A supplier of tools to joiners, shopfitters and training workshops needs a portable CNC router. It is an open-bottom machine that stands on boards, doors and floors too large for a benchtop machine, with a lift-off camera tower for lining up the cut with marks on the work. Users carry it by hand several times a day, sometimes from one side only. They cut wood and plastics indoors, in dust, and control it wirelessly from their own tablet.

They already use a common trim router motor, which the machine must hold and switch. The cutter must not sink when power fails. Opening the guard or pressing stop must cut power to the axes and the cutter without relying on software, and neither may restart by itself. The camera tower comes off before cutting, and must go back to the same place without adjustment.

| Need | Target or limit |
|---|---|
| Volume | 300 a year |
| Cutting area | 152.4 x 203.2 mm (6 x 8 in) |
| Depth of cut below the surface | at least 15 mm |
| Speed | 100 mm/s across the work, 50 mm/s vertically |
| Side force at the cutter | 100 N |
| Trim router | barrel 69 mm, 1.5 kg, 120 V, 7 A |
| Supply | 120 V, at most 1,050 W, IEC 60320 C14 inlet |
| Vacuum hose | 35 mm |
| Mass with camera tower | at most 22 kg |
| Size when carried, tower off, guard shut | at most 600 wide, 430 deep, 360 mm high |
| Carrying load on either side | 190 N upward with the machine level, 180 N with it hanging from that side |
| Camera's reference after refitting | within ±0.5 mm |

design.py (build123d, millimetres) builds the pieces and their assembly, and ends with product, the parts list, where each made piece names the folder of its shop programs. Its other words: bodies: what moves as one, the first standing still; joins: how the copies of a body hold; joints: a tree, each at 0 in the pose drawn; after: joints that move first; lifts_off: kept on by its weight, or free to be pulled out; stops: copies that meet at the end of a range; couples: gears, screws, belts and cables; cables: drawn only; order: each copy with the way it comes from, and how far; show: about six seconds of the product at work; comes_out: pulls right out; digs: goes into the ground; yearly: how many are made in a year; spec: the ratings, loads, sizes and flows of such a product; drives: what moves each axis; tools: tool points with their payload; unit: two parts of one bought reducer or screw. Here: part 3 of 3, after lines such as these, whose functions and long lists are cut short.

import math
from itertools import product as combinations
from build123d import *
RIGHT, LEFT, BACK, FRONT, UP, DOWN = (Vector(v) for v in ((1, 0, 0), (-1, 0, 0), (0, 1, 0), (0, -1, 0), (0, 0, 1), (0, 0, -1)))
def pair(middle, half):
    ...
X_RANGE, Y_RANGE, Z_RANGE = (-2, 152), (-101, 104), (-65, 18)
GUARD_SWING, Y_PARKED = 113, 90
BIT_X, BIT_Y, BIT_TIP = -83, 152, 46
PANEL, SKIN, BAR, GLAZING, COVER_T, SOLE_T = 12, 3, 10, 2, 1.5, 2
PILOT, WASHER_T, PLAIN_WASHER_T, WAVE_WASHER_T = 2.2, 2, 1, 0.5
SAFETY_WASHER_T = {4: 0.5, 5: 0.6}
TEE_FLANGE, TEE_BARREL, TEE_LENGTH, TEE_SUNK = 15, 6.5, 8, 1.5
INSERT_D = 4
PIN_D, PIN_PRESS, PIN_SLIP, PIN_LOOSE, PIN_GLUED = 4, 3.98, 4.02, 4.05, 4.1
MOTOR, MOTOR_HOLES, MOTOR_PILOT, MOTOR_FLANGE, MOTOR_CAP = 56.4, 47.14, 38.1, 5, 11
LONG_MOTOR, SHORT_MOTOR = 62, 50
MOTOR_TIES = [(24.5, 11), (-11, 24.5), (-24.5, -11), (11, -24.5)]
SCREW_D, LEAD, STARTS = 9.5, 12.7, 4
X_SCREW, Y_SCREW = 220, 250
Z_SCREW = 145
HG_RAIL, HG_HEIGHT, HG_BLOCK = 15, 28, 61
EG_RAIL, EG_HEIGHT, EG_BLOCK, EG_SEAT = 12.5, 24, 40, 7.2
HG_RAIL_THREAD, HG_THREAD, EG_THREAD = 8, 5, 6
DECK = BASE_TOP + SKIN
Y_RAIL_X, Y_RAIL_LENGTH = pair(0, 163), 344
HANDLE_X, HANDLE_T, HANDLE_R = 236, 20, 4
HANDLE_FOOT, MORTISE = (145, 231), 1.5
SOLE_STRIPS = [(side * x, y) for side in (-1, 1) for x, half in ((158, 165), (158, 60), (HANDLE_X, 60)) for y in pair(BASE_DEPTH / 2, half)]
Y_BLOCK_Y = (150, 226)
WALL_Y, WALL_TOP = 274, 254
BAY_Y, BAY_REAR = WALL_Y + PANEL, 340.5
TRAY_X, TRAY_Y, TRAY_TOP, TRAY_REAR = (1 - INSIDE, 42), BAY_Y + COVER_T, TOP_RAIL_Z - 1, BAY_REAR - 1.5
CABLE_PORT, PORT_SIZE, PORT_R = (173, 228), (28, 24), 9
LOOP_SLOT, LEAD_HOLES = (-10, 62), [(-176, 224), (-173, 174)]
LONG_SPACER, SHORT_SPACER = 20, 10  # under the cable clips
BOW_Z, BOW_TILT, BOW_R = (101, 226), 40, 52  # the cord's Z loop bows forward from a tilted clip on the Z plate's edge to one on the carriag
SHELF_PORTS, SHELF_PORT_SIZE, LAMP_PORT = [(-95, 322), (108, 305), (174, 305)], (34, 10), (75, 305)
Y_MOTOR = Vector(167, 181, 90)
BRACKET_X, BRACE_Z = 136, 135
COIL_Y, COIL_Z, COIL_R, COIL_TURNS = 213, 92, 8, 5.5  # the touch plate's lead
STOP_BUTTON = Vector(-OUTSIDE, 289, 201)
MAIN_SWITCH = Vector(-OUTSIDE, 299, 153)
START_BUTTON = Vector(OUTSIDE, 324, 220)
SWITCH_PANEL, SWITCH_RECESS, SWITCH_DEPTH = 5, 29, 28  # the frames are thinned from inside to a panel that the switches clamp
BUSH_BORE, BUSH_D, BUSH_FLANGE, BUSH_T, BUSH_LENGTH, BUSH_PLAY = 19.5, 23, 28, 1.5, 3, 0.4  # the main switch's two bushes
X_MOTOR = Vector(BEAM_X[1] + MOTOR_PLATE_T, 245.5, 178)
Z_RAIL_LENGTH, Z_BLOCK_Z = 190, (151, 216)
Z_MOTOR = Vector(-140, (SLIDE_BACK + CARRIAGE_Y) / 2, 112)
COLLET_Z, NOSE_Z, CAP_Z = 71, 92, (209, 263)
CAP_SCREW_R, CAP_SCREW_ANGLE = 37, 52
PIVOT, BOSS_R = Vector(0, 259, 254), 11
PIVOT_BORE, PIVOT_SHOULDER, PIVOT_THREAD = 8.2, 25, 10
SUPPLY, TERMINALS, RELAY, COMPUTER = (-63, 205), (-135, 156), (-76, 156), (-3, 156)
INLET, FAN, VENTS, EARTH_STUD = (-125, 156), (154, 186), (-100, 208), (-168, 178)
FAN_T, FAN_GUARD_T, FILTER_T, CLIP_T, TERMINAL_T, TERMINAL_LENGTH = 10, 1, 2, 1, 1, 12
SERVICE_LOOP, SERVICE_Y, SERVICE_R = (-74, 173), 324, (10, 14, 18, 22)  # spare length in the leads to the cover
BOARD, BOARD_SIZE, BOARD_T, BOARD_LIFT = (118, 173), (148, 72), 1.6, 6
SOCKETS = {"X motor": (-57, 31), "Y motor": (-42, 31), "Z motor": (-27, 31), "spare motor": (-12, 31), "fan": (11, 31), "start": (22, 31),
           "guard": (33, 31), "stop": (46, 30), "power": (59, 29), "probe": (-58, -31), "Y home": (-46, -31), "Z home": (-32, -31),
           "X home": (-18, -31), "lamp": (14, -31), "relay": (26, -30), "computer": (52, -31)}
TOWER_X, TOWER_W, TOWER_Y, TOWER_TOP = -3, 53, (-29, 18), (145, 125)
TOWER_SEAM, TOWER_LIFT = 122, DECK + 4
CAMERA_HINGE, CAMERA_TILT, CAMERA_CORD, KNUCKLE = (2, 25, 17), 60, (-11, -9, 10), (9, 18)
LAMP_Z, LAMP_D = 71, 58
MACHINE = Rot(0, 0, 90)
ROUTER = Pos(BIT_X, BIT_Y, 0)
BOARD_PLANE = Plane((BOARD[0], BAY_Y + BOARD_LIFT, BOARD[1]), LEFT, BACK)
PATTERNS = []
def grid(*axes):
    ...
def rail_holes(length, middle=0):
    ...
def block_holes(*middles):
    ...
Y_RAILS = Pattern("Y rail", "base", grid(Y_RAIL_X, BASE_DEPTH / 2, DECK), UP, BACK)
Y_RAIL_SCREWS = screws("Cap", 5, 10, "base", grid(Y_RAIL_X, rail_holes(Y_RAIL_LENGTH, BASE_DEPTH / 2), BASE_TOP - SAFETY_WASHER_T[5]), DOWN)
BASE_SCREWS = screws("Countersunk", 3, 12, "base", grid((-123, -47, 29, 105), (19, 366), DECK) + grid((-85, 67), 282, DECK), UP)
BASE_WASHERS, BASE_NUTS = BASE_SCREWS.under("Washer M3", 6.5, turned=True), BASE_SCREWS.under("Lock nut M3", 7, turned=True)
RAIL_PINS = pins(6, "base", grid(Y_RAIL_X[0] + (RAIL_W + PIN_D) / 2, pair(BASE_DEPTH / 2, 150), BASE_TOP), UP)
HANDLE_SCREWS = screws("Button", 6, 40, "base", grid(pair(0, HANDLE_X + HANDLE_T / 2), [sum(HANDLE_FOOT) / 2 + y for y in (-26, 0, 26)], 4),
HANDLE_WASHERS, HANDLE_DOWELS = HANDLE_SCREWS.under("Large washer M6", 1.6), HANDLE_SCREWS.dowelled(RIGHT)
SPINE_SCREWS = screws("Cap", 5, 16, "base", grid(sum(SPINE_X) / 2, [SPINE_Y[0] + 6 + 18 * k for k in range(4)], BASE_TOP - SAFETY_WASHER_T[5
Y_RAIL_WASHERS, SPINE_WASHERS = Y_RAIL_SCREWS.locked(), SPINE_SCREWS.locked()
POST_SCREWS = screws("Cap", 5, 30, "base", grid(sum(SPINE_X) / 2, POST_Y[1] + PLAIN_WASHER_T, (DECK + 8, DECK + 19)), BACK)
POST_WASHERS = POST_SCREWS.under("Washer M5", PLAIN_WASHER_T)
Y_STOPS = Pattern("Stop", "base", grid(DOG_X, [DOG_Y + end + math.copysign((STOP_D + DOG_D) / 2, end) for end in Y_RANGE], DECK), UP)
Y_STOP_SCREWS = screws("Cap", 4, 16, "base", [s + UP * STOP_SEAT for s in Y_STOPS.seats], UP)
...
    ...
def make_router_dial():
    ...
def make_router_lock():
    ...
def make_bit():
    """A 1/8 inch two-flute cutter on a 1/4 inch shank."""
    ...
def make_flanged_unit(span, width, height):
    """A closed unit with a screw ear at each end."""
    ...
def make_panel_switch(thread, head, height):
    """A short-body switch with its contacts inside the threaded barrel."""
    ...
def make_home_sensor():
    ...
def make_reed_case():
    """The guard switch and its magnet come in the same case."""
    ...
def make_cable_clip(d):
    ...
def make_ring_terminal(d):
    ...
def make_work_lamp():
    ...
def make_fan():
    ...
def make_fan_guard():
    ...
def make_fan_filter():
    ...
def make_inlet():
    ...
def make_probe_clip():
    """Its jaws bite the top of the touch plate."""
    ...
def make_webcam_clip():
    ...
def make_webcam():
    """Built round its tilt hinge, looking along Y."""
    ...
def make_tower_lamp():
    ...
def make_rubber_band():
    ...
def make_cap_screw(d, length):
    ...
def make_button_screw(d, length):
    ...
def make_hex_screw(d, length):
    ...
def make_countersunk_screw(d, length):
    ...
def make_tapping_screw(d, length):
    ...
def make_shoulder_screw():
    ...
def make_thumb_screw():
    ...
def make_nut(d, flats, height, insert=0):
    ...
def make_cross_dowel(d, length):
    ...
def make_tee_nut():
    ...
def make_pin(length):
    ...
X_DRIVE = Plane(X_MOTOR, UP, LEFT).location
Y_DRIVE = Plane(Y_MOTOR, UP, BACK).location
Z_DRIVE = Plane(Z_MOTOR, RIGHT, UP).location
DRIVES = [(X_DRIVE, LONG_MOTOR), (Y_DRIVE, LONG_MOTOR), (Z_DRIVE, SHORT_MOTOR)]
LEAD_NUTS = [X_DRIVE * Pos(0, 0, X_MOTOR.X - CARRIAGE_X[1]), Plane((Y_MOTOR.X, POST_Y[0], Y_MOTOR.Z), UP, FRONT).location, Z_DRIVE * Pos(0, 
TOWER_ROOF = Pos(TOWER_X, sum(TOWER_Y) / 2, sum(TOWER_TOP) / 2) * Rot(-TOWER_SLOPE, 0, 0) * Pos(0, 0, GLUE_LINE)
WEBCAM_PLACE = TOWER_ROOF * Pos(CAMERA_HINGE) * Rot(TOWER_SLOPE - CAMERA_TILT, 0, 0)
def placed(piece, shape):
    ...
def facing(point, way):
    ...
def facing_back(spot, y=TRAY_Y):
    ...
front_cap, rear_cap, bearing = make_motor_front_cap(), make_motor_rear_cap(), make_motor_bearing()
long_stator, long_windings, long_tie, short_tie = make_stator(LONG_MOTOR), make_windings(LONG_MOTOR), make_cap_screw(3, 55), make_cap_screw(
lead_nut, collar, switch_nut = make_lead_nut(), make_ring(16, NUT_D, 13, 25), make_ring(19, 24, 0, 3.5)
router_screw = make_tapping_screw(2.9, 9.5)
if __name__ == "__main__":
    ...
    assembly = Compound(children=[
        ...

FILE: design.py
        *placed("Long block", make_block(HG_BLOCK, HG_HEIGHT, HG_RAIL, block_holes(0), HG_THREAD)),  # Long block
        *placed("Short block", make_block(EG_BLOCK, EG_HEIGHT, EG_RAIL, 0, EG_THREAD)),  # Short block
        *[MACHINE * place * front_cap for place, _ in DRIVES],  # Motor front cap
        *[MACHINE * place * Pos(0, 0, -length) * rear_cap for place, length in DRIVES],  # Motor rear cap
        *[MACHINE * place * Pos(0, 0, z) * bearing for place, length in DRIVES for z in (-9, 2 - length)],  # Motor bearing
        *[MACHINE * place * long_stator for place in (X_DRIVE, Y_DRIVE)],  # Long stator
        *[MACHINE * place * long_windings for place in (X_DRIVE, Y_DRIVE)],  # Long windings
        *[MACHINE * place * Pos(u, v, 3 - LONG_MOTOR) * Rot(180, 0, 0) * long_tie for place in (X_DRIVE, Y_DRIVE) for u, v in MOTOR_TIES],  # Long tie screw
        MACHINE * Z_DRIVE * make_stator(SHORT_MOTOR),  # Short stator-1
        MACHINE * Z_DRIVE * make_windings(SHORT_MOTOR),  # Short windings-1
        *[MACHINE * Z_DRIVE * Pos(u, v, 3 - SHORT_MOTOR) * Rot(180, 0, 0) * short_tie for u, v in MOTOR_TIES],  # Short tie screw
        MACHINE * X_DRIVE * make_rotor(LONG_MOTOR, X_SCREW),  # X rotor-1
        MACHINE * Y_DRIVE * make_rotor(LONG_MOTOR, Y_SCREW),  # Y rotor-1
        MACHINE * Z_DRIVE * make_rotor(SHORT_MOTOR, Z_SCREW),  # Z rotor-1
        *[MACHINE * place * lead_nut for place in LEAD_NUTS],  # Lead nut
        *[MACHINE * place * collar for place in LEAD_NUTS],  # Nut collar
        MACHINE * ROUTER * Rot(0, 0, 20) * make_router_barrel(),  # Router barrel-1
        MACHINE * ROUTER * Rot(0, 0, 20) * make_router_lock(),  # Router lock button-1
        MACHINE * ROUTER * make_router_cap(),  # Router cap-1
        *[MACHINE * ROUTER * Pos(0, 0, CAP_Z[1] - 19) * place * router_screw for place in PolarLocations(CAP_SCREW_R, 4, CAP_SCREW_ANGLE)],  # Router screw
        MACHINE * ROUTER * make_router_switch(),  # Router switch-1
        MACHINE * ROUTER * make_router_dial(),  # Router dial-1
        MACHINE * ROUTER * make_router_spindle(),  # Router spindle-1
        MACHINE * ROUTER * make_collet(),  # Collet-1
        MACHINE * ROUTER * make_bit(),  # Bit-1
        facing_back(SUPPLY) * make_flanged_unit(UNIT_HOLES[SUPPLY], 55, 26),  # Power supply-1
        facing_back(TERMINALS) * make_flanged_unit(UNIT_HOLES[TERMINALS], 20, 16),  # Terminal block-1
        facing_back(RELAY) * make_flanged_unit(UNIT_HOLES[RELAY], 27.5, 28),  # Router relay-1
        facing_back(COMPUTER) * make_flanged_unit(UNIT_HOLES[COMPUTER], 35, 14),  # Computer-1
        facing_back(FAN, BAY_REAR - FAN_T) * make_fan(),  # Fan-1
        facing_back(FAN, BAY_REAR - FAN_T - FAN_GUARD_T) * make_fan_guard(),  # Fan guard-1
        facing_back(FAN, BAY_REAR + COVER_T) * make_fan_filter(),  # Fan filter-1
        facing_back(INLET, BAY_REAR + COVER_T) * make_inlet(),  # Mains inlet-1
        facing(STOP_BUTTON, LEFT) * make_panel_switch(22, 30, 7),  # Stop button-1
        facing(STOP_BUTTON + RIGHT * SWITCH_PANEL, RIGHT) * make_ring(22, 28, 0, 3.5),  # Button nut-1
        facing(MAIN_SWITCH, LEFT) * make_panel_switch(19, 26, 3),  # Main switch-1
        facing(START_BUTTON, RIGHT) * make_panel_switch(19, 22, 4),  # Start button-1
        *[facing(point + way * SWITCH_PANEL, way) * switch_nut for point, way in ((MAIN_SWITCH + RIGHT * BUSH_T, RIGHT), (START_BUTTON, LEFT))],  # Switch nut
        *placed("Home sensor", make_home_sensor()),  # Home sensor
        *placed("Guard switch", make_reed_case()),  # Guard switch
        *placed("Guard magnet", make_reed_case()),  # Guard magnet
        *placed("Cord clip", make_cable_clip(MAINS_CLIP.d)),  # Cord clip
        *placed("Cable clip", make_cable_clip(SIGNAL_CLIP.d)),  # Cable clip
        *placed("Lead clip", make_cable_clip(MOTOR_CLIP.d)),  # Lead clip
        *placed("Plug clip", make_cable_clip(PLUG_CLIP.d)),  # Plug clip
        *placed("Ring terminal M3", make_ring_terminal(3)),  # Ring terminal M3
        *placed("Ring terminal M4", make_ring_terminal(4)),  # Ring terminal M4
        *placed("Work lamp", make_work_lamp()),  # Work lamp
        MACHINE * make_probe_clip(),  # Probe clip-1
        MACHINE * TOWER_ROOF * make_webcam_clip(),  # Webcam clip-1
        MACHINE * WEBCAM_PLACE * make_webcam(),  # Webcam-1
        facing_back((TOWER_X, LAMP_Z), TOWER_Y[1]) * make_tower_lamp(),  # Tower lamp-1
        MACHINE * make_rubber_band(),  # Rubber band-1
        *placed("Cap screw M3x8", make_cap_screw(3, 8)),  # Cap screw M3x8
        *placed("Cap screw M3x10", make_cap_screw(3, 10)),  # Cap screw M3x10
        *placed("Cap screw M3x12", make_cap_screw(3, 12)),  # Cap screw M3x12
        *placed("Cap screw M3x16", make_cap_screw(3, 16)),  # Cap screw M3x16
        *placed("Cap screw M3x20", make_cap_screw(3, 20)),  # Cap screw M3x20
        *placed("Cap screw M3x30", make_cap_screw(3, 30)),  # Cap screw M3x30
        *placed("Cap screw M4x8", make_cap_screw(4, 8)),  # Cap screw M4x8
        *placed("Cap screw M4x10", make_cap_screw(4, 10)),  # Cap screw M4x10
        *placed("Cap screw M4x12", make_cap_screw(4, 12)),  # Cap screw M4x12
        *placed("Cap screw M4x16", make_cap_screw(4, 16)),  # Cap screw M4x16
        *placed("Cap screw M4x20", make_cap_screw(4, 20)),  # Cap screw M4x20
        *placed("Cap screw M4x45", make_cap_screw(4, 45)),  # Cap screw M4x45
        *placed("Cap screw M5x10", make_cap_screw(5, 10)),  # Cap screw M5x10
        *placed("Cap screw M5x16", make_cap_screw(5, 16)),  # Cap screw M5x16
        *placed("Cap screw M5x25", make_cap_screw(5, 25)),  # Cap screw M5x25
        *placed("Cap screw M5x30", make_cap_screw(5, 30)),  # Cap screw M5x30
        *placed("Cap screw M5x35", make_cap_screw(5, 35)),  # Cap screw M5x35
        *placed("Button screw M3x4", make_button_screw(3, 4)),  # Button screw M3x4
        *placed("Button screw M3x16", make_button_screw(3, 16)),  # Button screw M3x16
        *placed("Button screw M3x20", make_button_screw(3, 20)),  # Button screw M3x20
        *placed("Button screw M4x20", make_button_screw(4, 20)),  # Button screw M4x20
        *placed("Button screw M5x25", make_button_screw(5, 25)),  # Button screw M5x25
        *placed("Button screw M5x30", make_button_screw(5, 30)),  # Button screw M5x30
        *placed("Button screw M5x35", make_button_screw(5, 35)),  # Button screw M5x35
        *placed("Button screw M5x50", make_button_screw(5, 50)),  # Button screw M5x50
        *placed("Button screw M6x40", make_button_screw(6, 40)),  # Button screw M6x40
        *placed("Hex screw M4x8", make_hex_screw(4, 8)),  # Hex screw M4x8
        *placed("Countersunk screw M3x12", make_countersunk_screw(3, 12)),  # Countersunk screw M3x12
        *placed("Countersunk screw M4x16", make_countersunk_screw(4, 16)),  # Countersunk screw M4x16
        *placed("Tapping screw 2.9x9.5", make_tapping_screw(2.9, 9.5)),  # Tapping screw 2.9x9.5
        *placed("Tapping screw 2.9x13", make_tapping_screw(2.9, 13)),  # Tapping screw 2.9x13
        *placed("Tapping screw 2.9x16", make_tapping_screw(2.9, 16)),  # Tapping screw 2.9x16
        *placed("Shoulder screw", make_shoulder_screw()),  # Shoulder screw
        *placed("Thumb screw", make_thumb_screw()),  # Thumb screw
        *placed("Lock nut M3", make_nut(3, 5.5, 2.4, 1.6)),  # Lock nut M3
        *placed("Lock nut M4", make_nut(4, 7, 3.2, 1.8)),  # Lock nut M4
        *placed("Lock nut M6", make_nut(6, 10, 5.2, 1.8)),  # Lock nut M6
        *placed("Washer M3", make_ring(3.2, 7, 0, 0.5)),  # Washer M3
        *placed("Safety washer M4", make_ring(4.3, 7, 0, SAFETY_WASHER_T[4])),  # Safety washer M4
        *placed("Safety washer M5", make_ring(5.3, 9, 0, SAFETY_WASHER_T[5])),  # Safety washer M5
        *placed("Washer M5", make_ring(5.3, 10, 0, PLAIN_WASHER_T)),  # Washer M5
        *placed("Wave washer M5", make_ring(5.3, 10, 0, WAVE_WASHER_T)),  # Wave washer M5
        *placed("Large washer M5", make_ring(5.3, 15, 0, WASHER_T)),  # Large washer M5
        *placed("Washer M6", make_ring(6.4, 12, 0, 1.6)),  # Washer M6
        *placed("Large washer M6", make_ring(6.4, 18, 0, 1.6)),  # Large washer M6
        *placed("Board spacer", make_ring(3.2, 6, 0, BOARD_LIFT)),  # Board spacer
        *placed("Short spacer", make_ring(3.2, 6, 0, SHORT_SPACER)),  # Short spacer
        *placed("Long spacer", make_ring(3.2, 6, 0, LONG_SPACER)),  # Long spacer
        *placed("Cross dowel", make_cross_dowel(6, HANDLE_T)),  # Cross dowel
        *placed("Short cross dowel", make_cross_dowel(5, PANEL)),  # Short cross dowel
        *placed("Tee nut", make_tee_nut()),  # Tee nut
        *placed("Insert M3", make_ring(3, INSERT_D, -6, 0)),  # Insert M3
        *placed("Pin 4x6", make_pin(6)),  # Pin 4x6
        *placed("Pin 4x12", make_pin(12)),  # Pin 4x12
        *placed("Pin 4x40", make_pin(40)),  # Pin 4x40
    ])

# ---------------------------------------------------------------- product


def at(point):
    """A point or direction of the machine, in the product's frame."""
    x, y, z = point
    return [-y, x, z]


def made(name, material, finish):
    return {name: {"folder": name.lower().replace(" ", "_"), "material": material, "finish": finish}}


def bought(what, material, finish, grams, **more):
    return {"bought": what, "material": material, "finish": finish, "grams": grams, **more}


def thread(d, pitch, start, end, male=False, spots=((0, 0),)):
    return [{"male": male, "d": d, "pitch": pitch, "from": [u, v, start], "to": [u, v, end]} for u, v in spots]


def each(piece, *numbers):
    return [f"{piece}-{n}" for n in numbers]


def motor(n):
    """The fixed parts of the X, Y or Z motor (1, 2, 3)."""
    size, k = ("Short", 1) if n == 3 else ("Long", n)
    return [f"{size} stator-{k}", f"{size} windings-{k}", f"Motor front cap-{n}", f"Motor rear cap-{n}", *each("Motor bearing", 2 * n - 1, 2 * n),
            *each(f"{size} tie screw", *range(4 * k - 3, 4 * k + 1))]


def nut(n):
    return [f"Lead nut-{n}", f"Nut collar-{n}"]


def riding(link):
    return [copy for p in PATTERNS if p.link == link for copy in p.copies]


def put(copies, way=None, travel=60):
    return {"put": [copies] if isinstance(copies, str) else copies, **({"from": at(way), "travel": travel} if way else {})}


def steer(copies, *moves):
    """The straight moves that would take it out again."""
    return {"put": copies, "path": [at(move) for move in moves]}


def fit(*patterns):
    """Each pattern goes in along its own axis."""
    return [put(p.copies, p.way.rotate(Axis.X, -GUARD_SWING) if p.link == "guard" else p.way, p.length + 2 if p.length else 15) for p in patterns]


def push(*patterns):
    """Cross dowels go in through the panel's face, and stay by their snug fit."""
    return [put(p.copies, p.across, 25) for p in patterns]


def group(name, *steps):
    return {"group": name, "steps": list(steps)}


def cable(d, finish, *way):
    """A cable through points; a link's name before them says what carries them."""
    points, link = [], "gantry"
    for item in way:
        if isinstance(item, str):
            link = item
        else:
            points.append((link, Vector(item)))
    legs = [(b[1] - a[1]).normalized() for a, b in zip(points, points[1:])]
    headings = [(a + b).normalized() for a, b in zip(legs[:1] + legs, legs + legs[-1:])]
    return {"d": d, "finish": finish, "through": [[on, at(p), at(h)] for (on, p), h in zip(points, headings)]}


def socket(name, aside=0):
    """The last two points of a cable that is plugged into the board."""
    u, v = SOCKETS[name]
    return [BOARD_PLANE.from_local_coords((u + aside, v, height)) for height in (24, BOARD_T + 1)]


def clipped(clip, aside=0, lift=0):
    """A cable's straight run through a clip."""
    return [clip.point(u, clip.d / 2 + 5.5 + aside, clip.d / 2 + CLIP_T + lift) for u in (-7, -4.5, 4.5, 7)]

def cornered(aside, lift=0):
    """A lead's run in the tunnel's corner: back through the floor's clip, and up through the frame's."""
    low, high = clipped(FLOOR_CLIP, aside, lift)[::-1], clipped(FRAME_CLIP, aside, lift)
    return [*low, (low[-1].X, high[0].Y - 5, low[-1].Z + 7), *high]


def ported(x, z):
    """A cable's straight run through the back plate, from its front."""
    return [(x, y, z) for y in (WALL_Y - 2, WALL_Y, BAY_Y, BAY_Y + 2)]


def bow(upper, lower):
    """The Z axis' free loop: forward and down from a clip on the slide, round one arc, and back into one on the carriage."""
    top, bottom, tilt = clipped(upper)[0], clipped(lower)[0], math.radians(BOW_TILT)
    z = bottom.Z + BOW_R
    y = top.Y + (BOW_R + (z - top.Z) * math.cos(tilt)) / math.sin(tilt)
    angles = {share: tilt + (math.pi - tilt) * share for share in (0, 0.25, 0.75, 1)}
    turn = [(top.X + (bottom.X - top.X) * share, y - BOW_R * math.sin(a), z + BOW_R * math.cos(a)) for share, a in angles.items()]
    return [*clipped(upper)[::-1], *turn[:2], "carriage", *turn[2:], *clipped(lower)]


def loop(upper, lower, aside=0):
    """The X axis' rolling loop: half a turn to the left, from a clip on the carriage down to one on the gantry."""
    top, bottom = clipped(upper, aside)[-1], clipped(lower, aside)[-1]
    r, x = (top.Z - bottom.Z) / 2, top.X - 4
    turn = [(x - r * math.sin(k * math.pi / 4), top.Y + (bottom.Y - top.Y) * k / 4, bottom.Z + r + r * math.cos(k * math.pi / 4)) for k in range(5)]
    return [*clipped(upper, aside), *turn[:3], "gantry", *turn[3:], (x + 20, bottom.Y, bottom.Z), *clipped(lower, aside)[::-1]]


def crimped(terminal):
    return terminal.point(TERMINAL_LENGTH, 0, 2)


def coiled(start, end):
    """The touch plate's lead: out of a terminal that points back, round a coil along X, and down into one that points forward."""
    first, last, steps = crimped(start), crimped(end), round(4 * COIL_TURNS)
    turns = [(first.X + (last.X - first.X) * k / steps, COIL_Y + COIL_R * math.cos(k * math.pi / 2), COIL_Z + COIL_R * math.sin(k * math.pi / 2))
             for k in range(steps + 1)]
    return [first, first + (0, 3, 2), first + (0, 4.5, 7), *turns, last + (0, -8.5, 9), last + (0, -6, 2.5), last]


def service_loop(lane):
    """A hairpin of spare length behind the relay: out to the right below, and back above."""
    (x, z), r = SERVICE_LOOP, SERVICE_R[lane]
    turn = [(x + r * math.sin(k * math.pi / 4), SERVICE_Y, z - r * math.cos(k * math.pi / 4)) for k in range(5)]
    return [(x - 18, SERVICE_Y, z - r), *turn, (x - 30, SERVICE_Y, z + r)]


ALUMINIUM, BLUE, YELLOW, BLACK, GREY = "aluminium 6061-T6", "#123f9c plastic", "#f0b400 plastic", "black plastic", "grey rubber"
STEPPER = "NEMA 23 stepper motor 2 A, 1 N m (long) or 0.7 N m (short), with 3/8-8 four-start lead screw and anti-backlash nut"
TRIM_ROUTER = "DWP611 trim router motor 120 V 7 A, 16000 to 27000 rpm, double insulated"
WEBCAM = "USB webcam 5 V, 90 degree lens, with folding clip and friction tilt hinge"
STANDARDS = {"Cap": ("ISO4762", "stainless steel"), "Button": ("ISO7380", "blackened steel"), "Countersunk": ("ISO10642", "stainless steel"),
             "Hex": ("ISO4017", "zinc steel"), "Tapping": ("TAPPING", "zinc steel")}
ROUTER_CASE = ["Router barrel-1", "Router cap-1", "Router switch-1", "Router dial-1", "Router lock button-1", *each("Router screw", 1, 2, 3, 4)]
SOLES = each("Sole", *range(1, len(SOLE_STRIPS) + 1))
TOWER = ["Marker frame-1", "Tower foot-1", "Tower-1", "Webcam clip-1", "Webcam-1", "Tower lamp-1", "Rubber band-1"]

PIECES = {}
for names, material, finish in (
        (("Base", "Handle", "Brace", "Guard arm"), "HDPE", YELLOW),
        (("Gantry floor", "Left frame", "Right frame", "Back plate", "Shelf", "Top rail", "Skirt", "Y motor bracket", "Sensor block", "Hinge lug"), "HDPE", BLUE),
        (("Base plate", "Spine", "Nut post", "Stop dog", "Gantry plate", "Y motor plate", "Touch plate", "Beam", "X motor plate", "Carriage", "X nut plate",
          "Z motor plate", "Z plate", "Z nut plate", "Z nut strap", "Upper clamp ring", "Lower clamp ring", "Clamp spacer"), ALUMINIUM, "aluminium"),
        (("Cover", "Mains tray"), "aluminium 5052-H32", "aluminium"), (("Sole", "Port seal"), "rubber", "black rubber"),
        (("Stop",), "acetal (POM)", "white plastic"), (("Z target",), "free-cutting steel 11SMnPb30", "blackened steel"), (("Switch bush",), "PC V0", BLACK),
        (("Dust nozzle", "Screw hood"), "PA12", "white plastic"), (("Guard sheet", "Guard pane"), "PC", "clear"), (("Marker frame",), "acrylic", "clear"),
        (("Tower foot", "Tower"), "PLA", "#e9e2d0 plastic"), (("Interface board",), "FR4", "green plastic")):
    for name in names:
        PIECES |= made(name, material, finish)
for kind, _, size in (p.piece.partition(" screw ") for p in PATTERNS):
    if size:
        PIECES[f"{kind} screw {size}"] = {"bought": f"{STANDARDS[kind][0]} {size}", "finish": STANDARDS[kind][1]}
PIECES |= {
    "Y rail": bought("HGR15T profile rail x 344", "steel", "steel", 495, threads=thread(5, 0.8, 0, HG_RAIL_THREAD, spots=grid(rail_holes(Y_RAIL_LENGTH), 0))),
    "X rail": bought("EGR15U profile rail x 266", "steel", "steel", 330),
    "Z rail": bought("EGR15U profile rail x 190", "steel", "steel", 235),
    "Long block": bought("HGH15CA ball guide block", "steel", "steel", 180,
                         threads=thread(4, 0.7, HG_HEIGHT, HG_HEIGHT - HG_THREAD, spots=grid(block_holes(0), block_holes(0)))),
    "Short block": bought("EGH15SA ball guide block", "steel", "steel", 90, threads=thread(4, 0.7, EG_HEIGHT, EG_HEIGHT - EG_THREAD, spots=grid(0, block_holes(0)))),
    "Motor front cap": bought(STEPPER, "aluminium", "aluminium", 65, threads=thread(3, 0.5, -MOTOR_CAP, -2, spots=MOTOR_TIES)),
    "Motor rear cap": bought(STEPPER, "aluminium", "aluminium", 60),
    "Motor bearing": bought(STEPPER, "steel", "steel", 19),
    "Long stator": bought(STEPPER, "steel", "#34373a paint", 420),
    "Short stator": bought(STEPPER, "steel", "#34373a paint", 295),
    "Long windings": bought(STEPPER, "copper", "copper", 110),
    "Short windings": bought(STEPPER, "copper", "copper", 80),
    "Long tie screw": bought(STEPPER, "steel", "zinc steel", 3, threads=thread(3, 0.5, -45, -55, True)),
    "Short tie screw": bought(STEPPER, "steel", "zinc steel", 3, threads=thread(3, 0.5, -33, -43, True)),
    "X rotor": bought(STEPPER, "steel", "blackened steel", 350),
    "Y rotor": bought(STEPPER, "steel", "blackened steel", 370),
    "Z rotor": bought(STEPPER, "steel", "blackened steel", 240),
    "Lead nut": bought(STEPPER, "acetal (POM)", BLACK, 10),
    "Nut collar": bought(STEPPER, "acetal (POM)", "#c8321e plastic", 3),
    "Router barrel": bought(TRIM_ROUTER, "aluminium", "aluminium", 850),
    "Router cap": bought(TRIM_ROUTER, "PA6-GF30", YELLOW, 220),
    "Router switch": bought(TRIM_ROUTER, "rubber", "#4a4030 plastic", 5),
    "Router dial": bought(TRIM_ROUTER, "PA6", BLACK, 2),
    "Router lock button": bought(TRIM_ROUTER, "PA6", YELLOW, 2),
    "Router screw": bought(TRIM_ROUTER, "steel", "blackened steel", 0.6),
    "Router spindle": bought(TRIM_ROUTER, "steel", "blackened steel", 480),
    "Collet": bought(TRIM_ROUTER, "spring steel", "blackened steel", 5),
    "Bit": bought("router bit 1/8 inch, 1/4 inch shank", "steel", "steel", 9),
    "Power supply": bought("enclosed power supply 120 V to 24 V 200 W, UHP-200-24", "aluminium", "aluminium", 470),
    "Terminal block": bought("covered terminal block, 4 poles, 300 V 20 A", "PA6", BLACK, 25),
    "Router relay": bought("flanged power relay 30 A, coil 24 V 1 W", "PBT-GF30", BLACK, 35),
    "Computer": bought("wireless single-board computer 5 V 2 W in a flanged case", "ABS", BLACK, 35),
    "Fan": bought("fan 40 x 10, 24 V 1 W", "PBT-GF30", BLACK, 15),
    "Fan guard": bought("finger guard 40 x 40", "PA6", BLACK, 1),
    "Fan filter": bought("mesh dust filter 40 x 40", "PA6", BLACK, 1),
    "Mains inlet": bought("IEC 60320 C14 inlet with 10 A fuse", "PA6", BLACK, 20),
    "Stop button": bought("latching stop button 22 mm, one-piece short body 28 long, for panels of 1 to 6, normally closed, 10 A", "PA6", "#b0141a plastic", 35, threads=thread(22, 1, 0, -19, True)),
    "Button nut": bought("ring nut M22x1", "PA6", BLACK, 2, threads=thread(22, 1, 0, 3.5)),
    "Main switch": bought("latching mains switch 19 mm, 250 V 16 A", "PA6", BLACK, 20, threads=thread(19, 1, 0, -19, True)),
    "Start button": bought("push button 19 mm, normally open", "PA6", "green plastic", 15, threads=thread(19, 1, 0, -19, True)),
    "Switch nut": bought("ring nut M19x1", "PA6", BLACK, 1, threads=thread(19, 1, 0, 3.5)),
    "Home sensor": bought("inductive proximity sensor 24 V NPN, flat 12 mm, range 4 mm", "PBT-GF30", BLACK, 10),
    "Guard switch": bought("flanged reed switch 10 W, closes within 12 mm of its magnet", "PA6", "light grey plastic", 4),
    "Guard magnet": bought("flanged magnet 23 x 14 x 6", "PA6", "light grey plastic", 4),
    "Cord clip": bought("nylon P-clip for 7 mm", "PA6", BLACK, 0.6),
    "Cable clip": bought("nylon P-clip for 8 mm", "PA6", BLACK, 0.7),
    "Lead clip": bought("nylon P-clip for 5 mm", "PA6", BLACK, 0.5),
    "Plug clip": bought("nylon P-clip for 11 mm", "PA6", BLACK, 0.9),
    "Ring terminal M3": bought("crimp ring terminal M3", "copper", "zinc steel", 0.6),
    "Ring terminal M4": bought("crimp ring terminal M4", "copper", "zinc steel", 0.8),
    "Work lamp": bought("green LED bar 24 V 1 W", "PC", "#5fe39a plastic", 12),
    "Probe clip": bought("copper crocodile clip", "copper", "copper", 12),
    "Webcam": bought(WEBCAM, "ABS", "#3a3a3a plastic", 60),
    "Webcam clip": bought(WEBCAM, "ABS", BLACK, 40),
    "Tower lamp": bought("LED puck lamp 0.5 W with its own cells", "ABS", "chrome", 45, threads=thread(3, 0.5, 0, 10, spots=LAMP_HOLES)),
    "Rubber band": bought("rubber band 3.5 x 1", "rubber", "#a8844a plastic", 1),
    "Shoulder screw": bought("low-head shoulder screw 8 x 25, M6", "steel", "blackened steel", 15, threads=thread(6, 1, 0, -PIVOT_THREAD, True)),
    "Travel pin": bought("ball-lock pin 10 x 70 with push button", "steel", "stainless steel", 65),
    "Thumb screw": bought("low knurled thumb screw DIN 653 M3x12", "steel", "blackened steel", 3, threads=thread(3, 0.5, 0, -TOUCH_PLATE_SCREW.length, True)),
    **{f"Lock nut M{d}": {"bought": f"ISO10511 M{d}"} for d in (3, 4, 6)},
    **{f"Washer M{d}": {"bought": f"ISO7089 M{d}"} for d in (3, 5, 6)},
    "Safety washer M4": bought("serrated safety washer 4.3 x 7 x 0.5", "steel", "blackened steel", 0.1),
    "Safety washer M5": bought("serrated safety washer 5.3 x 9 x 0.6", "steel", "blackened steel", 0.2),
    "Wave washer M5": {"bought": "DIN137 M5", "finish": "blackened steel"},
    "Large washer M5": bought("large washer 5.3 x 15 x 2, DIN 7349", "steel", "blackened steel", 2.4),
    "Large washer M6": bought("large washer 6.4 x 18 x 1.6, ISO 7093", "steel", "zinc steel", 2.8),
    "Board spacer": bought("nylon spacer 3.2 x 6 x 6", "PA6", "white plastic", 0.2),
    "Short spacer": bought("nylon spacer 3.2 x 6 x 10", "PA6", "white plastic", 0.2),
    "Long spacer": bought("nylon spacer 3.2 x 6 x 20", "PA6", "white plastic", 0.5),
    "Cross dowel": bought("cross dowel nut M6, 10 x 20", "steel", "zinc steel", 10, threads=thread(6, 1, -5, 5)),
    "Short cross dowel": bought("cross dowel nut M5, 10 x 12", "steel", "blackened steel", 5.8, threads=thread(5, 0.8, -5, 5)),
    "Tee nut": bought("pronged tee nut M5 x 8, flange 15", "steel", "zinc steel", 2.3, threads=thread(5, 0.8, -TEE_LENGTH, 1.2)),
    "Insert M3": {"bought": "INSERT M3x6"},
    **{f"Pin {PIN_D}x{length}": {"bought": f"ISO2338 {PIN_D}x{length}"} for length in (6, 12, 40)},
}

# The cut edges of the aluminium sheet pieces are broken 0.2 to 0.5 with a brush before assembly
# Machine screws that have no lock nut or safety washer go in with medium threadlocker, in dowels and tee nuts too. Tapping screws and the lamp's screws
# go in dry, since it cracks polycarbonate and ABS; so do the thumb screw and the screws of terminals
# The Y blocks are tightened against their pins with the rails in them. On the base, the left rail is tightened against its pins, and the right
# one screw by screw as the gantry runs past. The nut post is tightened last, with the gantry run back, so that the Y screw sets it
ORDER = [
    put("Base plate-1"), *fit(RAIL_PINS), put("Spine-1", UP), *fit(SPINE_WASHERS, SPINE_SCREWS), put("Base-1", DOWN),
    *fit(BASE_SCREWS, BASE_WASHERS, BASE_NUTS, Y_STOPS, Y_STOP_SCREWS, Y_STOP_NUTS),
    group("slide",
          put("Z plate-1"), put(Z_BLOCKS.copies, BACK), *fit(Z_BLOCK_SCREWS, SLIDE_CLIP, SLIDE_CLIP_SCREW, BOW_SPACER, BOW_CLIP, BOW_CLIP_SCREW),
          group("clamp",
                put("Lower clamp ring-1"), *fit(CLAMP_PINS), put("Clamp spacer-1", UP), put("Upper clamp ring-1", UP),
                *fit(CLAMP_TIE_SCREWS, PINCH_SCREWS)),
          put("@clamp", FRONT), *fit(CLAMP_BACK_SCREWS), put("Z nut plate-1", BACK), *fit(Z_NUT_PLATE_SCREWS), put("Z nut strap-1", FRONT), *fit(*STRAP_SCREWS)),
    group("beam",
          put("Back plate-1"), *push(*WALL_DOWELS), *fit(BEAM_NUTS, MAINS_CLIP, MAINS_CLIP_SCREW), put("Port seal-1", BACK),
          put("Beam-1", FRONT), *fit(BEAM_WASHERS, BEAM_SCREWS, X_RAIL_SEATS, X_RAIL_SCREWS, BEAM_TERMINAL, BEAM_EARTH_SCREW),
          put(X_BLOCK_SEATS.copies[1::2], LEFT, 130), put(X_BLOCK_SEATS.copies[::2], LEFT, 80), *fit(X_STOPS, X_STOP_SCREWS),
          group("X nut", put("X nut plate-1"), put(nut(1), LEFT), *fit(X_NUT_SCREWS)),
          group("carriage",
                put("Carriage-1"), *fit(Z_RAIL, Z_RAIL_SCREWS, Z_SENSOR, Z_SENSOR_SCREW, X_TARGET, MOTOR_CLIP_SCREW, MOTOR_CLIP, MOTOR_CLIP_NUT, *LOOP_SPACERS),
                *fit(CARRIAGE_CLIP, CARRIAGE_CLIP_SCREW, LOOP_CLIP, LOOP_CLIP_SCREW, EDGE_SPACER, EDGE_CLIP, EDGE_CLIP_SCREW),
                put("@X nut", RIGHT), *fit(X_NUT_PLATE_SCREWS),
                put("Z motor plate-1", DOWN, 70), *fit(Z_PLATE_SCREWS, Z_LOWER_STOP, Z_LOWER_STOP_SCREW)),
          put("@carriage", FRONT), *fit(X_BLOCK_SCREWS),
          put("X motor plate-1", RIGHT), *fit(X_PLATE_SCREWS), put([*motor(1), "X rotor-1"], RIGHT, X_SCREW + 10), *fit(X_MOTOR_FRONT_SCREWS, X_MOTOR_REAR_SCREWS),
          put("@slide", UP, 160), put(Z_UPPER_STOP.copies, UP), put(Z_UPPER_STOP_SCREW.copies, FRONT), put("Z target-1", RIGHT, 30), *fit(Z_TARGET_SCREW),
          put(nut(3), UP, 80), *fit(Z_NUT_SCREWS), put([*motor(3), "Z rotor-1"], DOWN, 200), *fit(Z_MOTOR_SCREWS)),
    group("cover", put("Cover-1"), put("Fan-1", FRONT), put("Fan guard-1", FRONT), put(["Fan filter-1", "Mains inlet-1"], BACK),
          *fit(FAN_SCREWS, FAN_NUTS, INLET_SCREWS, INLET_NUTS, EARTH_SCREW, COVER_TERMINAL, EARTH_NUT)),
    group("left guide", put(Y_RAILS.copies[0]), put(Y_BLOCKS.copies[0], FRONT, 170), put(Y_BLOCKS.copies[1], BACK, 170)),
    group("right guide", put(Y_RAILS.copies[1]), put(Y_BLOCKS.copies[2], FRONT, 170), put(Y_BLOCKS.copies[3], BACK, 170)),
    group("gantry",
          put("Gantry plate-1"), *fit(BLOCK_PINS, GANTRY_TERMINAL, GANTRY_EARTH_SCREW, GANTRY_EARTH_NUT), put("Gantry floor-1", UP),
          put(["Skirt-1", "Y motor bracket-1"], UP), *push(*SKIRT_DOWELS, BRACKET_DOWELS), *fit(SKIRT_SCREWS, BRACKET_SCREWS),
          put("@left guide", DOWN), put("@right guide", DOWN), *fit(Y_BLOCK_WASHERS, Y_BLOCK_SCREWS),
          put(["Stop dog-1", "Dust nozzle-1", *WORK_LAMP.copies], DOWN), *fit(DOG_WASHER, DOG_SCREW, NOZZLE_SCREWS, WORK_LAMP_SCREWS),
          *fit(Y_SENSOR, Y_SENSOR_SCREW, *PROBE_TERMINALS, PROBE_TERMINAL_SCREW, *COIL_TERMINALS, COIL_TERMINAL_SCREW),
          *fit(SIGNAL_CLIP, SIGNAL_CLIP_SCREW, FLOOR_CLIP, FLOOR_CLIP_SCREW), put("Y motor plate-1", UP),
          put("@beam", UP, 120), *fit(WALL_SCREWS),
          group("brace", put("Brace-1"), *push(*BRACE_DOWELS), *fit(TOUCH_PLATE_INSERT)),
          put("@brace", RIGHT, 80), *fit(BRACE_WASHER, BRACE_FRONT_SCREW, *BRACE_REAR_WASHERS, BRACE_REAR_SCREW),
          group("touch plate", put("Touch plate-1"), *fit(PLATE_TERMINAL, PLATE_TERMINAL_SCREW)),
          put("@touch plate", LEFT), *fit(TOUCH_PLATE_SCREW), put([*motor(2), "Y rotor-1"], FRONT, Y_SCREW + 100), *fit(Y_MOTOR_SCREWS),
          *[group(f"lug {k + 1}", put(f"Hinge lug-{k + 1}"), put(dowel, RIGHT, 25)) for k, dowel in enumerate(LUG_DOWELS.copies)],
          put("@lug 1", UP), put("@lug 2", UP), *fit(*LUG_WASHERS, LUG_SCREWS),
          put("Mains tray-1", BACK), put(["Power supply-1", "Terminal block-1", "Router relay-1", "Computer-1"], BACK), *fit(UNIT_SCREWS, BOARD_SPACERS),
          put("Interface board-1", BACK), *fit(BOARD_SCREWS),
          group("left side",
                put("Left frame-1"), *push(FOOT_DOWELS[0]), *[put(p.copies, -p.way, 15) for p in SWITCH_BUSHES],
                put(["Stop button-1", "Main switch-1"], LEFT), put(["Button nut-1", "Switch nut-1"], RIGHT)),
          group("right side",
                put("Right frame-1"), *push(FOOT_DOWELS[1]), put("Start button-1", RIGHT), put("Switch nut-2", LEFT),
                *fit(GUARD_SWITCH, GUARD_SWITCH_SCREWS, FRAME_CLIP, FRAME_CLIP_SCREW)),
          group("X home", put("Sensor block-1"), *push(SENSOR_BLOCK_DOWEL), *fit(X_SENSOR, X_SENSOR_SCREW)),
          group("shelf", put("Shelf-1"), *push(*SHELF_DOWELS), put("Screw hood-1", DOWN), *fit(HOOD_SCREWS)),
          group("top rail", put("Top rail-1"), *push(*TOP_RAIL_DOWELS)),
          put("@X home", LEFT), put("@left side", LEFT), put("@right side", RIGHT), *fit(*FOOT_WASHERS, *FOOT_SCREWS),
          put("@shelf", BACK, 130), put("@top rail", BACK, 70),
          *fit(*FRAME_WASHERS, *FRAME_SCREWS), put("@cover", BACK, 70), *fit(COVER_SCREWS, COVER_TOP_SCREWS), put("Probe clip-1", FRONT)),
    put("@gantry", UP, 80), *fit(Y_RAIL_WASHERS, Y_RAIL_SCREWS),
    group("Y nut", put("Nut post-1"), put(nut(2), FRONT), *fit(Y_NUT_SCREWS, Y_TARGET)), put("@Y nut", BACK, 160), *fit(POST_WASHERS, POST_SCREWS),
    *[group(f"handle {k + 1}", put(f"Handle-{k + 1}"), put(HANDLE_DOWELS.copies[3 * k:3 * k + 3], RIGHT, 25)) for k in range(2)],
    put("@handle 1", UP), put("@handle 2", UP), *fit(HANDLE_WASHERS, HANDLE_SCREWS), put("Travel pin-1", FRONT, 85),
    put(SOLES, DOWN), put([*ROUTER_CASE, "Router spindle-1", "Collet-1"], UP, 220), put("Bit-1", DOWN, 30), *fit(PLUG_CLIP, PLUG_CLIP_SCREW),
    group("guard",
          put("Guard sheet-1"), put("Guard arm-1", LEFT), put("Guard arm-2", RIGHT), *fit(SHEET_TOP_SCREWS, SHEET_FRONT_SCREWS),
          put("Guard pane-1", RIGHT), put("Guard pane-2", LEFT),
          *fit(*PANE_SCREWS, *PANE_NUTS, GUARD_MAGNET, MAGNET_SCREWS)),
    put("@guard", UP), *[put(p.copies, p.way, 40) for p in PIVOTS],
    *[steer(p.copies, p.way * 10.5, UP * 60) for p in PIVOT_WASHERS], *[steer(p.copies, p.way * 8.6, UP * 60) for p in PIVOT_NUTS],
    group("tower",
          put("Tower foot-1"), *fit(TOWER_PINS), put("Tower-1", UP), put("Rubber band-1", UP), put("Tower lamp-1", BACK), put(LAMP_SCREWS.copies, FRONT),
          put(["Webcam clip-1", "Webcam-1"], UP), put("Marker frame-1", DOWN)),
    steer(["@tower"], UP * TOWER_LIFT, FRONT * 280),
]

product = {
    "name": "Portable CNC router",
    "yearly": 300,
    "pieces": PIECES,

    "bodies": {
        "base": ["Base-1"],
        "gantry": ["Gantry plate-1", "Gantry floor-1", "Stop dog-1", "Left frame-1", "Right frame-1", "Back plate-1", "Shelf-1", "Top rail-1", "Skirt-1",
                   "Y motor bracket-1", "Brace-1", "Touch plate-1", "Probe clip-1", "Sensor block-1", *each("Hinge lug", 1, 2), "Cover-1", "Dust nozzle-1",
                   "Screw hood-1", "Beam-1", "X motor plate-1", "Interface board-1", "Power supply-1", "Terminal block-1", "Router relay-1", "Computer-1", "Fan-1",
                   "Fan guard-1", "Fan filter-1", "Mains inlet-1", "Stop button-1", "Button nut-1", "Main switch-1", "Start button-1", *each("Switch nut", 1, 2),
                   "Y motor plate-1", "Mains tray-1", "Port seal-1", *motor(1), *motor(2), *riding("gantry")],
        "carriage": ["Carriage-1", "X nut plate-1", "Z motor plate-1", *nut(1), *motor(3), *riding("carriage")],
        "slide": ["Z plate-1", "Z nut plate-1", "Z nut strap-1", "Z target-1", "Upper clamp ring-1", "Lower clamp ring-1", "Clamp spacer-1", *nut(3), *ROUTER_CASE,
                  *riding("slide")],
        "spindle": ["Router spindle-1", "Collet-1", "Bit-1"],
        **{f"{axis} rotor": [f"{axis} rotor-1"] for axis in "XYZ"},
        "guard": ["Guard sheet-1", *each("Guard arm", 1, 2), *each("Guard pane", 1, 2), *riding("guard")],
        "tower": [*TOWER, *riding("tower")],
    },
    "joins": [
        *[[strip, "Base-1", "press"] for strip in SOLES], ["Port seal-1", "Back plate-1", "press"], [*TOUCH_PLATE_INSERT.copies, "Brace-1", "press"],
        *[[pin, host, "press"] for p, host in ((RAIL_PINS, "Base plate-1"), (BLOCK_PINS, "Gantry plate-1"), (CLAMP_PINS, "Lower clamp ring-1")) for pin in p.copies],
        *[[pin, "Tower foot-1", "glue"] for pin in TOWER_PINS.copies],
        ["Router barrel-1", "Upper clamp ring-1", "clamp"], ["Router barrel-1", "Lower clamp ring-1", "clamp"], ["Probe clip-1", "Touch plate-1", "clamp"],
        ["Collet-1", "Bit-1", "clamp"],
        ["Tower-1", "Tower foot-1", "glue"], ["Webcam clip-1", "Tower-1", "glue"], ["Marker frame-1", "Tower foot-1", "glue"],
        ["Rubber band-1", "Tower-1", "press"],
        ["Travel pin-1", "Handle-1", "clamp"],
    ],
    "joints": [
        {"name": "Y", "type": "slide", "on": "base", "moves": "gantry", "at": at((Y_RAIL_X[1], sum(Y_BLOCK_Y) / 2, DECK + HG_RAIL)), "axis": at(BACK), "range": Y_RANGE},
        {"name": "X", "type": "slide", "on": "gantry", "moves": "carriage", "at": at((BIT_X, X_MOTOR.Y, X_MOTOR.Z)), "axis": at(RIGHT), "range": X_RANGE},
        {"name": "Z", "type": "slide", "on": "carriage", "moves": "slide", "at": at((BIT_X, Z_MOTOR.Y, sum(Z_BLOCK_Z) / 2)), "axis": at(UP), "range": Z_RANGE},
        {"name": "spindle", "type": "hinge", "on": "slide", "moves": "spindle", "at": at((BIT_X, BIT_Y, NOSE_Z)), "axis": at(DOWN)},
        {"name": "X screw", "type": "hinge", "on": "gantry", "moves": "X rotor", "at": at(X_MOTOR), "axis": at(RIGHT)},
        {"name": "Y screw", "type": "hinge", "on": "gantry", "moves": "Y rotor", "at": at(Y_MOTOR), "axis": at(BACK)},
        {"name": "Z screw", "type": "hinge", "on": "carriage", "moves": "Z rotor", "at": at(Z_MOTOR), "axis": at(UP)},
        # While the tower is on, the guard swings past it only with the gantry run back.
        {"name": "guard", "type": "hinge", "on": "gantry", "moves": "guard", "at": at(PIVOT), "axis": at(RIGHT), "range": [0, GUARD_SWING], "after": {"Y": Y_PARKED}},
        # The tower and its marker frame are lifted off their pins, over the base's front bar, and drawn out forward before any cut; only the lift is a joint
        {"name": "tower", "type": "slide", "on": "base", "moves": "tower", "at": at((TOWER_X, 0, DECK)), "axis": at(UP), "range": [0, TOWER_LIFT],
         "lifts_off": True, "comes_out": True},
    ],
    "stops": [
        {"joint": "Y", "at": Y_RANGE[0], "between": ["Stop dog-1", Y_STOPS.copies[0]]},
        {"joint": "Y", "at": Y_RANGE[1], "between": ["Stop dog-1", Y_STOPS.copies[1]]},
        {"joint": "X", "at": X_RANGE[0], "between": [X_BLOCK_SEATS.copies[0], X_STOPS.copies[0]]},
        {"joint": "X", "at": X_RANGE[1], "between": ["X nut plate-1", X_STOPS.copies[1]]},
        {"joint": "Z", "at": Z_RANGE[0], "between": ["Z nut plate-1", *Z_LOWER_STOP.copies]},
        {"joint": "Z", "at": Z_RANGE[1], "between": ["Z nut plate-1", *Z_UPPER_STOP.copies]},
        {"joint": "guard", "at": 0, "between": ["Guard arm-1", "Left frame-1"]},
        {"joint": "guard", "at": GUARD_SWING, "between": ["Guard arm-1", "Left frame-1"]},
    ],
    "couples": [{"follows": f"{axis} screw", "drive": axis, "ratio": sense * 360 / LEAD, "between": [f"{axis} rotor-1", f"Lead nut-{n}"], "unit": True}
                for axis, n, sense in (("X", 1, -1), ("Y", 2, 1), ("Z", 3, -1))],
    # 0.6 N m running and 1 N m holding on a 12.7 lead at 60% give 180 and 300 N; the short Z motor gives seven tenths of that.
    # Both figures take 2 A rms a phase, two thirds of what the drivers bear; at rest they halve the current, and the motors' heat falls to a quarter.
    # Without power the slide's 24 N turn the Z screw with 0.03 N m; detent (0.03) and the nut, ordered with 0.06 of drag, hold it
    # The router takes 840 W and gives about 500.
    "drives": [
        {"joint": "X", "by": ["Long stator-1", "X rotor-1"], "rated": 180, "peak": 300, "speed": 100},
        {"joint": "Y", "by": ["Long stator-2", "Y rotor-1"], "rated": 180, "peak": 300, "speed": 100},
        {"joint": "Z", "by": ["Short stator-1", "Z rotor-1"], "rated": 125, "peak": 210, "speed": 50},
        {"joint": "spindle", "by": ["Router barrel-1", "Router spindle-1"], "rated": 0.18, "peak": 0.5, "speed": 27000 * 6},
    ],
    "tools": [{"on": "Bit-1", "at": at((BIT_X, BIT_Y, BIT_TIP)), "payload_kg": 1.5}],
    "digs": ["Bit-1"],
    # Rails:
    #   120 V 10 A: inlet and fuse, main switch, terminal block; from there the supply and, through the router relay, the router (7 A).
    #   24 V 8.4 A: supply to the board's "power" terminal and its 7 A fuse; feeds fan, lamp, home sensors and the 5 V converter.
    #   24 V stopped, 5 A: out and back through the stop button ("stop"), then through one pole of the board's holding relay to the four drivers.
    #     The guard switch feeds the start button, which pulls that relay in, and the relay's other pole, which then holds it and feeds the router relay's coil.
    #     So stop or guard cuts drives and router, and only the start button brings them back, with the guard shut.
    #     A suppressor diode across the drivers' rail takes what the motors generate when an axis is pushed with the relay open.
    #   5 V 2 A: converter on the board; feeds the controller and the computer. 3.3 V: the controller's own regulator.
    # Each motor (2 A rms a phase) has a TMC5160 driver (3 A rms, with a heat sink in front of the fan) and a four-core cable to the socket of its name.
    # The controller reads stop, holding relay, guard, start, home sensors, touch plate and the drivers' faults, and switches the router relay.
    # Only leads of the same pin-out share a plug: fan and lamp, the home sensors, the motors.
    # The clip grounds the bit for the touch plate. The fan blows filtered air in, so that the bay's gaps breathe outward.
    # Cover, supply with its tray, beam and gantry plate are earthed; the router is double insulated, and the 120 V terminals wear boots.
    "cables": [
        cable(7, "black rubber", "slide", (BIT_X + 45, BIT_Y, 247), (-20, 146, 252), (-22, 128, 264), (-42, 120, 268), (-76, 112, 271), (-112, 108, 270),
              (-126, 136, 277), (-126, 168, 284), (-126, 184, 285.5)),
        cable(16, GREY, "slide", (-42, 120, 268), (-70, 113.5, 270.5)),  # the sleeve on the router's cord
        cable(11, "black rubber", "slide", (-126, 184, 285.5), clipped(PLUG_CLIP)[2]),  # the router's plug
        cable(12, "red plastic", "slide", clipped(PLUG_CLIP)[2], (-126, 217, 285.5)),  # its socket
        # From the Z plate's edge to the carriage's the cord bends with Z, on spacers that keep it off the clamp rings; behind the carriage it rolls with X, under the beam.
        cable(7, GREY, "slide", (-126, 212, 284), (-123, 212, 272), (-111, 211.5, 263.5), *clipped(SLIDE_CLIP), (-70, 212.5, 262), (-56, 215, 260.5), (-43, 215, 255),
              (-34, 209.5, 245.5), *bow(BOW_CLIP, EDGE_CLIP), (-36, 249, 110), (-41, 257.5, 111), (-49.5, 263, 112), (-59, 264.5, 113), (-76, 264.5, 114.5),
              *loop(LOOP_CLIP, MAINS_CLIP), (2, 275.5, 65.5), (8, 291, 66), (2, 304, 69), (-16, 308, 74), (-62, 307, 92), (-84, 314, 107), (-91, 322, 120),
              (-92, 322, 134), (-98, 317, 144), (-108, 306, 149), (TERMINALS[0] + 15, 298, 150)),
        cable(5, "black rubber", (186, 252, X_MOTOR.Z + MOTOR / 2), (182, 256, 220), *ported(*CABLE_PORT), (174, 310, 222), *socket("X motor")),
        cable(5, "black rubber", (170, 126, Y_MOTOR.Z + MOTOR / 2), (176, 140, 128), (184, 176, 127), (184, 204, 127), (186, 255, 108), (186, 285, 106), (183, 304, 116),
              (183, 306, 134), (181, 322, 156), (180, 324, 186), (166, 323, 194), *socket("Y motor")),
        cable(5, GREY, "carriage", (Z_MOTOR.X + 18.5, 243.5, 68), (-100, 244, 70), (-80, 243.5, 77), *clipped(MOTOR_CLIP)[::-1], (-44, 245, 83), (-42, 249, 94),
              (-54, 254, 104), (-76, 255, 115.5), *loop(CARRIAGE_CLIP, SIGNAL_CLIP, 1.5), (32, 258, 65), (44, 274, 65), (50, 290, 67), (76, 296, 88),
              (104, 298, 102), (116, 305, 116), (117, 306, 134), (120, 322, 156), (124, 324, 188), *socket("Z motor")),
        cable(3, GREY, "carriage", Z_SENSOR.point(-14, 0, 3.5), (-58, 227, 241), (-51, 228, 240), (-50.5, 228.3, 226), (-50.5, 228.3, 122), (-50.5, 228.3, 100),
              (-47, 230, 92), (-46.5, 240, 92), (-56, 248, 99), (-76, 254, 111), *loop(CARRIAGE_CLIP, SIGNAL_CLIP, -2.5), (30, 262, 65), (40, 275, 65),
              (46, 291, 69), (74, 296, 93), (100, 298, 106), (109, 305, 117), (110, 306, 134), *socket("Z home")),
        cable(3, GREY, X_SENSOR.point(-14, 0, 3.5), (-165, 260.5, 218), (-168, 260.5, 223), (-175, 264, 224), *ported(*LEAD_HOLES[0]), (-174, 306, 222),
              (-162, 320, 220), (-140, 322, 218), (0, 322, 216), (30, 322, 211), (90, 322, 160), *socket("X home")),
        cable(3, GREY, Y_SENSOR.point(-14, 0, 3.5), (165, 205, 63.5), (180, 204, 63.5), (189, 214, 63.5), *cornered(1), (188, 310, 116.5), (181, 309, 117.5),
              (176, 306, 123), (175, 306, 134), *socket("Y home")),
        *[cable(1.5, GREY, GUARD_SWITCH.point(-11.5, 3.75, 3 + k), (187, 114, 78 + k), (183, 114 + k, 90), (183, 114 + k, 117), (186, 130, 125 - k), (189, 176, 127 - k),
                (189, 200, 127 - k), (191, 255, 108 - k), (191, 285, 106 - k), (188, 304 + k, 116), (188, 305 + k, 136), (160, 313, 156 + k), (100, 321, 166 + k),
                *socket("guard", k)) for k in pair(0, 1.25)],
        cable(4, "red plastic", (BRACKET_X - SKIN / 2, 150, 154), (133.5, 143, 149)),  # the sleeve on the clip's tail
        cable(2, "green plastic", (BRACKET_X - SKIN / 2, 150, 154), (133.5, 143, 149), (131, 130, 128), (129, 128, 96), (130, 146, 68), crimped(PROBE_TERMINALS[0])),
        # The touch plate comes off on a soft coiled lead, and reaches the work under the bit; stowed, the coil sits behind the Y motor's bracket
        cable(2, "black rubber", *coiled(PLATE_TERMINAL, COIL_TERMINALS[0])),
        # The probe's two leads pass under the nut post's arm, outside the sweep of post and carriage.
        *[cable(2, finish, *start, (146 + k, 252 - k, 61.5), (166, 265 - k, 61.5), (184, 270 - k, 62.5), *cornered(-1, k), (187, 309 + k, 114),
                (172 + k, 306 + k, 116.5), (166 + k, 305, 123), (166 + k, 306, 134), *socket("probe", -k))
          for k, finish, start in ((-1, "green plastic", [crimped(PROBE_TERMINALS[1]), (128, 198, 62), (130, 213, 61.5), (141, 219.5, 61), (144, 226, 61.5)]),
                                   (1, "black rubber", [crimped(COIL_TERMINALS[1])]))],
        cable(2.5, "black rubber", (70, 209, 42.5), (84, 213, 42), (87, 228, 41), (81, 290, 39), (*LAMP_PORT, 46), (*LAMP_PORT, 64), (98, 306, 116), (100, 306, 134),
              *socket("lamp")),
        cable(5, "red plastic", STOP_BUTTON + RIGHT * SWITCH_DEPTH, (-169, 297, 201), (-164, 314, 202), (-146, 322, 203), (30, 322, 205), *socket("stop")),
        cable(3, "black rubber", START_BUTTON + LEFT * SWITCH_DEPTH, (130, 322, 218), *socket("start")),
        *[cable(1.5, finish, (FAN[0] - k, BAY_REAR - FAN_T / 2, FAN[1] + 20), (144, 335, 214 - k), (72, 335, 214 - k), (62 + k, 335, 204), (72, 335, 194 + k),
                (94, 333, 195 + k), (105 - k, 327, 201), *socket("fan", k))
          for k, finish in zip(pair(0, 1.25), ("red plastic", BLACK))],
        cable(5, "red plastic", (SUPPLY[0] + 89, 302, 196), (40, 312, 197), *socket("power")),
        cable(3, "black rubber", (RELAY[0] + 17.5, 306, 150), (-40, 318, 146), (60, 322, 146), *socket("relay")),
        cable(4, "black rubber", (COMPUTER[0] + 25, TRAY_Y + 14, 156), (36, 314, 152), *socket("computer")),
        cable(8, "black rubber", (INLET[0], BAY_REAR - 12, INLET[1] + 5), (INLET[0], 380, INLET[1] + 3), (INLET[0], 418, 124),
              "base", (-122, 441, 68), (-104, 484, 18), (-74, 543, 4)),
        # The leads of inlet, earth stud and fan are long enough to be plugged on while the cover stands a hand's width off
        cable(3, "brown plastic", (INLET[0] - 7, 321, 160), (-124, 315, 156), (-110, 316, 155), *service_loop(2), (-136, 327, 189), (-156, 318, 177), (-167, 305, 163),
              MAIN_SWITCH + (SWITCH_DEPTH, 0, 4)),
        cable(3, "brown plastic", MAIN_SWITCH + (SWITCH_DEPTH, 0, -4), (-162, 298, 148), (TERMINALS[0] - 15, 297, 150)),
        cable(3, "blue plastic", (INLET[0] + 2, 321, 160), (-117, 317, 159.5), (-108, 317, 159), *service_loop(1), (-120, 319, 182), (-126, 310, 171),
              (TERMINALS[0] + 9, TRAY_Y + 16, 160)),
        cable(3, "green plastic", (INLET[0] - 5, 321, 150), (-122, 316, 151), (-110, 316, 151), *service_loop(3), (-128, 321, 192), (-141, 316, 179), (-142, 310, 162),
              (TERMINALS[0], TRAY_Y + 16, 152)),
        cable(3, "green plastic", (TERMINALS[0], TRAY_Y + 16, 162), (-129, 312, 163), (-110, 316, 163), *service_loop(0), (-122, 333, 180), (-142, 338, 178),
              crimped(COVER_TERMINAL)),
        cable(3, "green plastic", (TERMINALS[0] - 8, 297, 166), (-152, 298, 172), (-168, 296, 174), *ported(*LEAD_HOLES[1])[::-1], (-171, 267, 167), crimped(BEAM_TERMINAL)),
        cable(3, "green plastic", (TERMINALS[0], 297, 146), (-126, 307, 139), (-110, 320, 139), (-104, 322, 130), (-104, 321, 114), (-101, 304, 96), (-98, 300, 60),
              (-93, 300, 51), crimped(GANTRY_TERMINAL)),
        cable(6, "black rubber", (TERMINALS[0], 297, 166), (TERMINALS[0], 298, SUPPLY[1] - 27.5)),
        *[cable(3, "brown plastic", (TERMINALS[0] + 15, 297, z), (RELAY[0] - 17.5, 298, z)) for z in pair(160, 3)],
        cable(3, "black rubber", "tower", (WEBCAM_PLACE * Pos(CAMERA_CORD)).position, (-14, 23, 160), (-27, 17, 157), (-46, 22, 140), (-75, 45, 107),
              "base", (-105, 43, 77), (-135, 33, 43), (-175, 31, 33), (-202, 53, 22), (-227, 72, 18), (-230, 106, 18)),
        cable(8, "black rubber", "base", (-230, 106, 18), (-226, 134, 18)),  # the camera's USB plug
    ],
    "order": ORDER,
    "show": [
        {"move": {"Y": Y_PARKED}, "seconds": 0.9},
        {"move": {"guard": GUARD_SWING}, "seconds": 0.7},
        {"move": {"X": 20, "Y": 70, "Z": -30, "spindle": 720}, "seconds": 0.6},
        {"move": {"Z": -BIT_TIP, "spindle": 1440}, "seconds": 0.4},
        {"move": {"Y": -20, "spindle": 2880}, "seconds": 0.9, "steady": True},
        {"move": {"X": 130, "spindle": 4680}, "seconds": 1.1, "steady": True},
        {"move": {"Y": 70, "spindle": 6120}, "seconds": 0.9, "steady": True},
        {"move": {"X": 20, "spindle": 7920}, "seconds": 1.1, "steady": True},
        {"move": {"Z": -30, "spindle": 8280}, "seconds": 0.4},
        {"move": {"X": 0, "Y": Y_PARKED, "Z": 0, "spindle": 8640}, "seconds": 0.6},
        {"move": {"guard": 0}, "seconds": 0.7},
    ],
    "spec": {"grams": 18600, "volts": 120, "watts": 1050, "loads": [
        {"on": "Handle-2", "newtons": 190, "way": at(UP), "at": at((HANDLE_X + HANDLE_T / 2, sum(HANDLE_FOOT) / 2, 190))},
        {"on": "Handle-1", "newtons": 180, "way": at(LEFT), "at": at((-HANDLE_X - HANDLE_T / 2, sum(HANDLE_FOOT) / 2, 190))},
        {"on": "Router barrel-1", "newtons": 100, "way": at(RIGHT), "at": at((BIT_X, BIT_Y, BIT_TIP))}]},
}
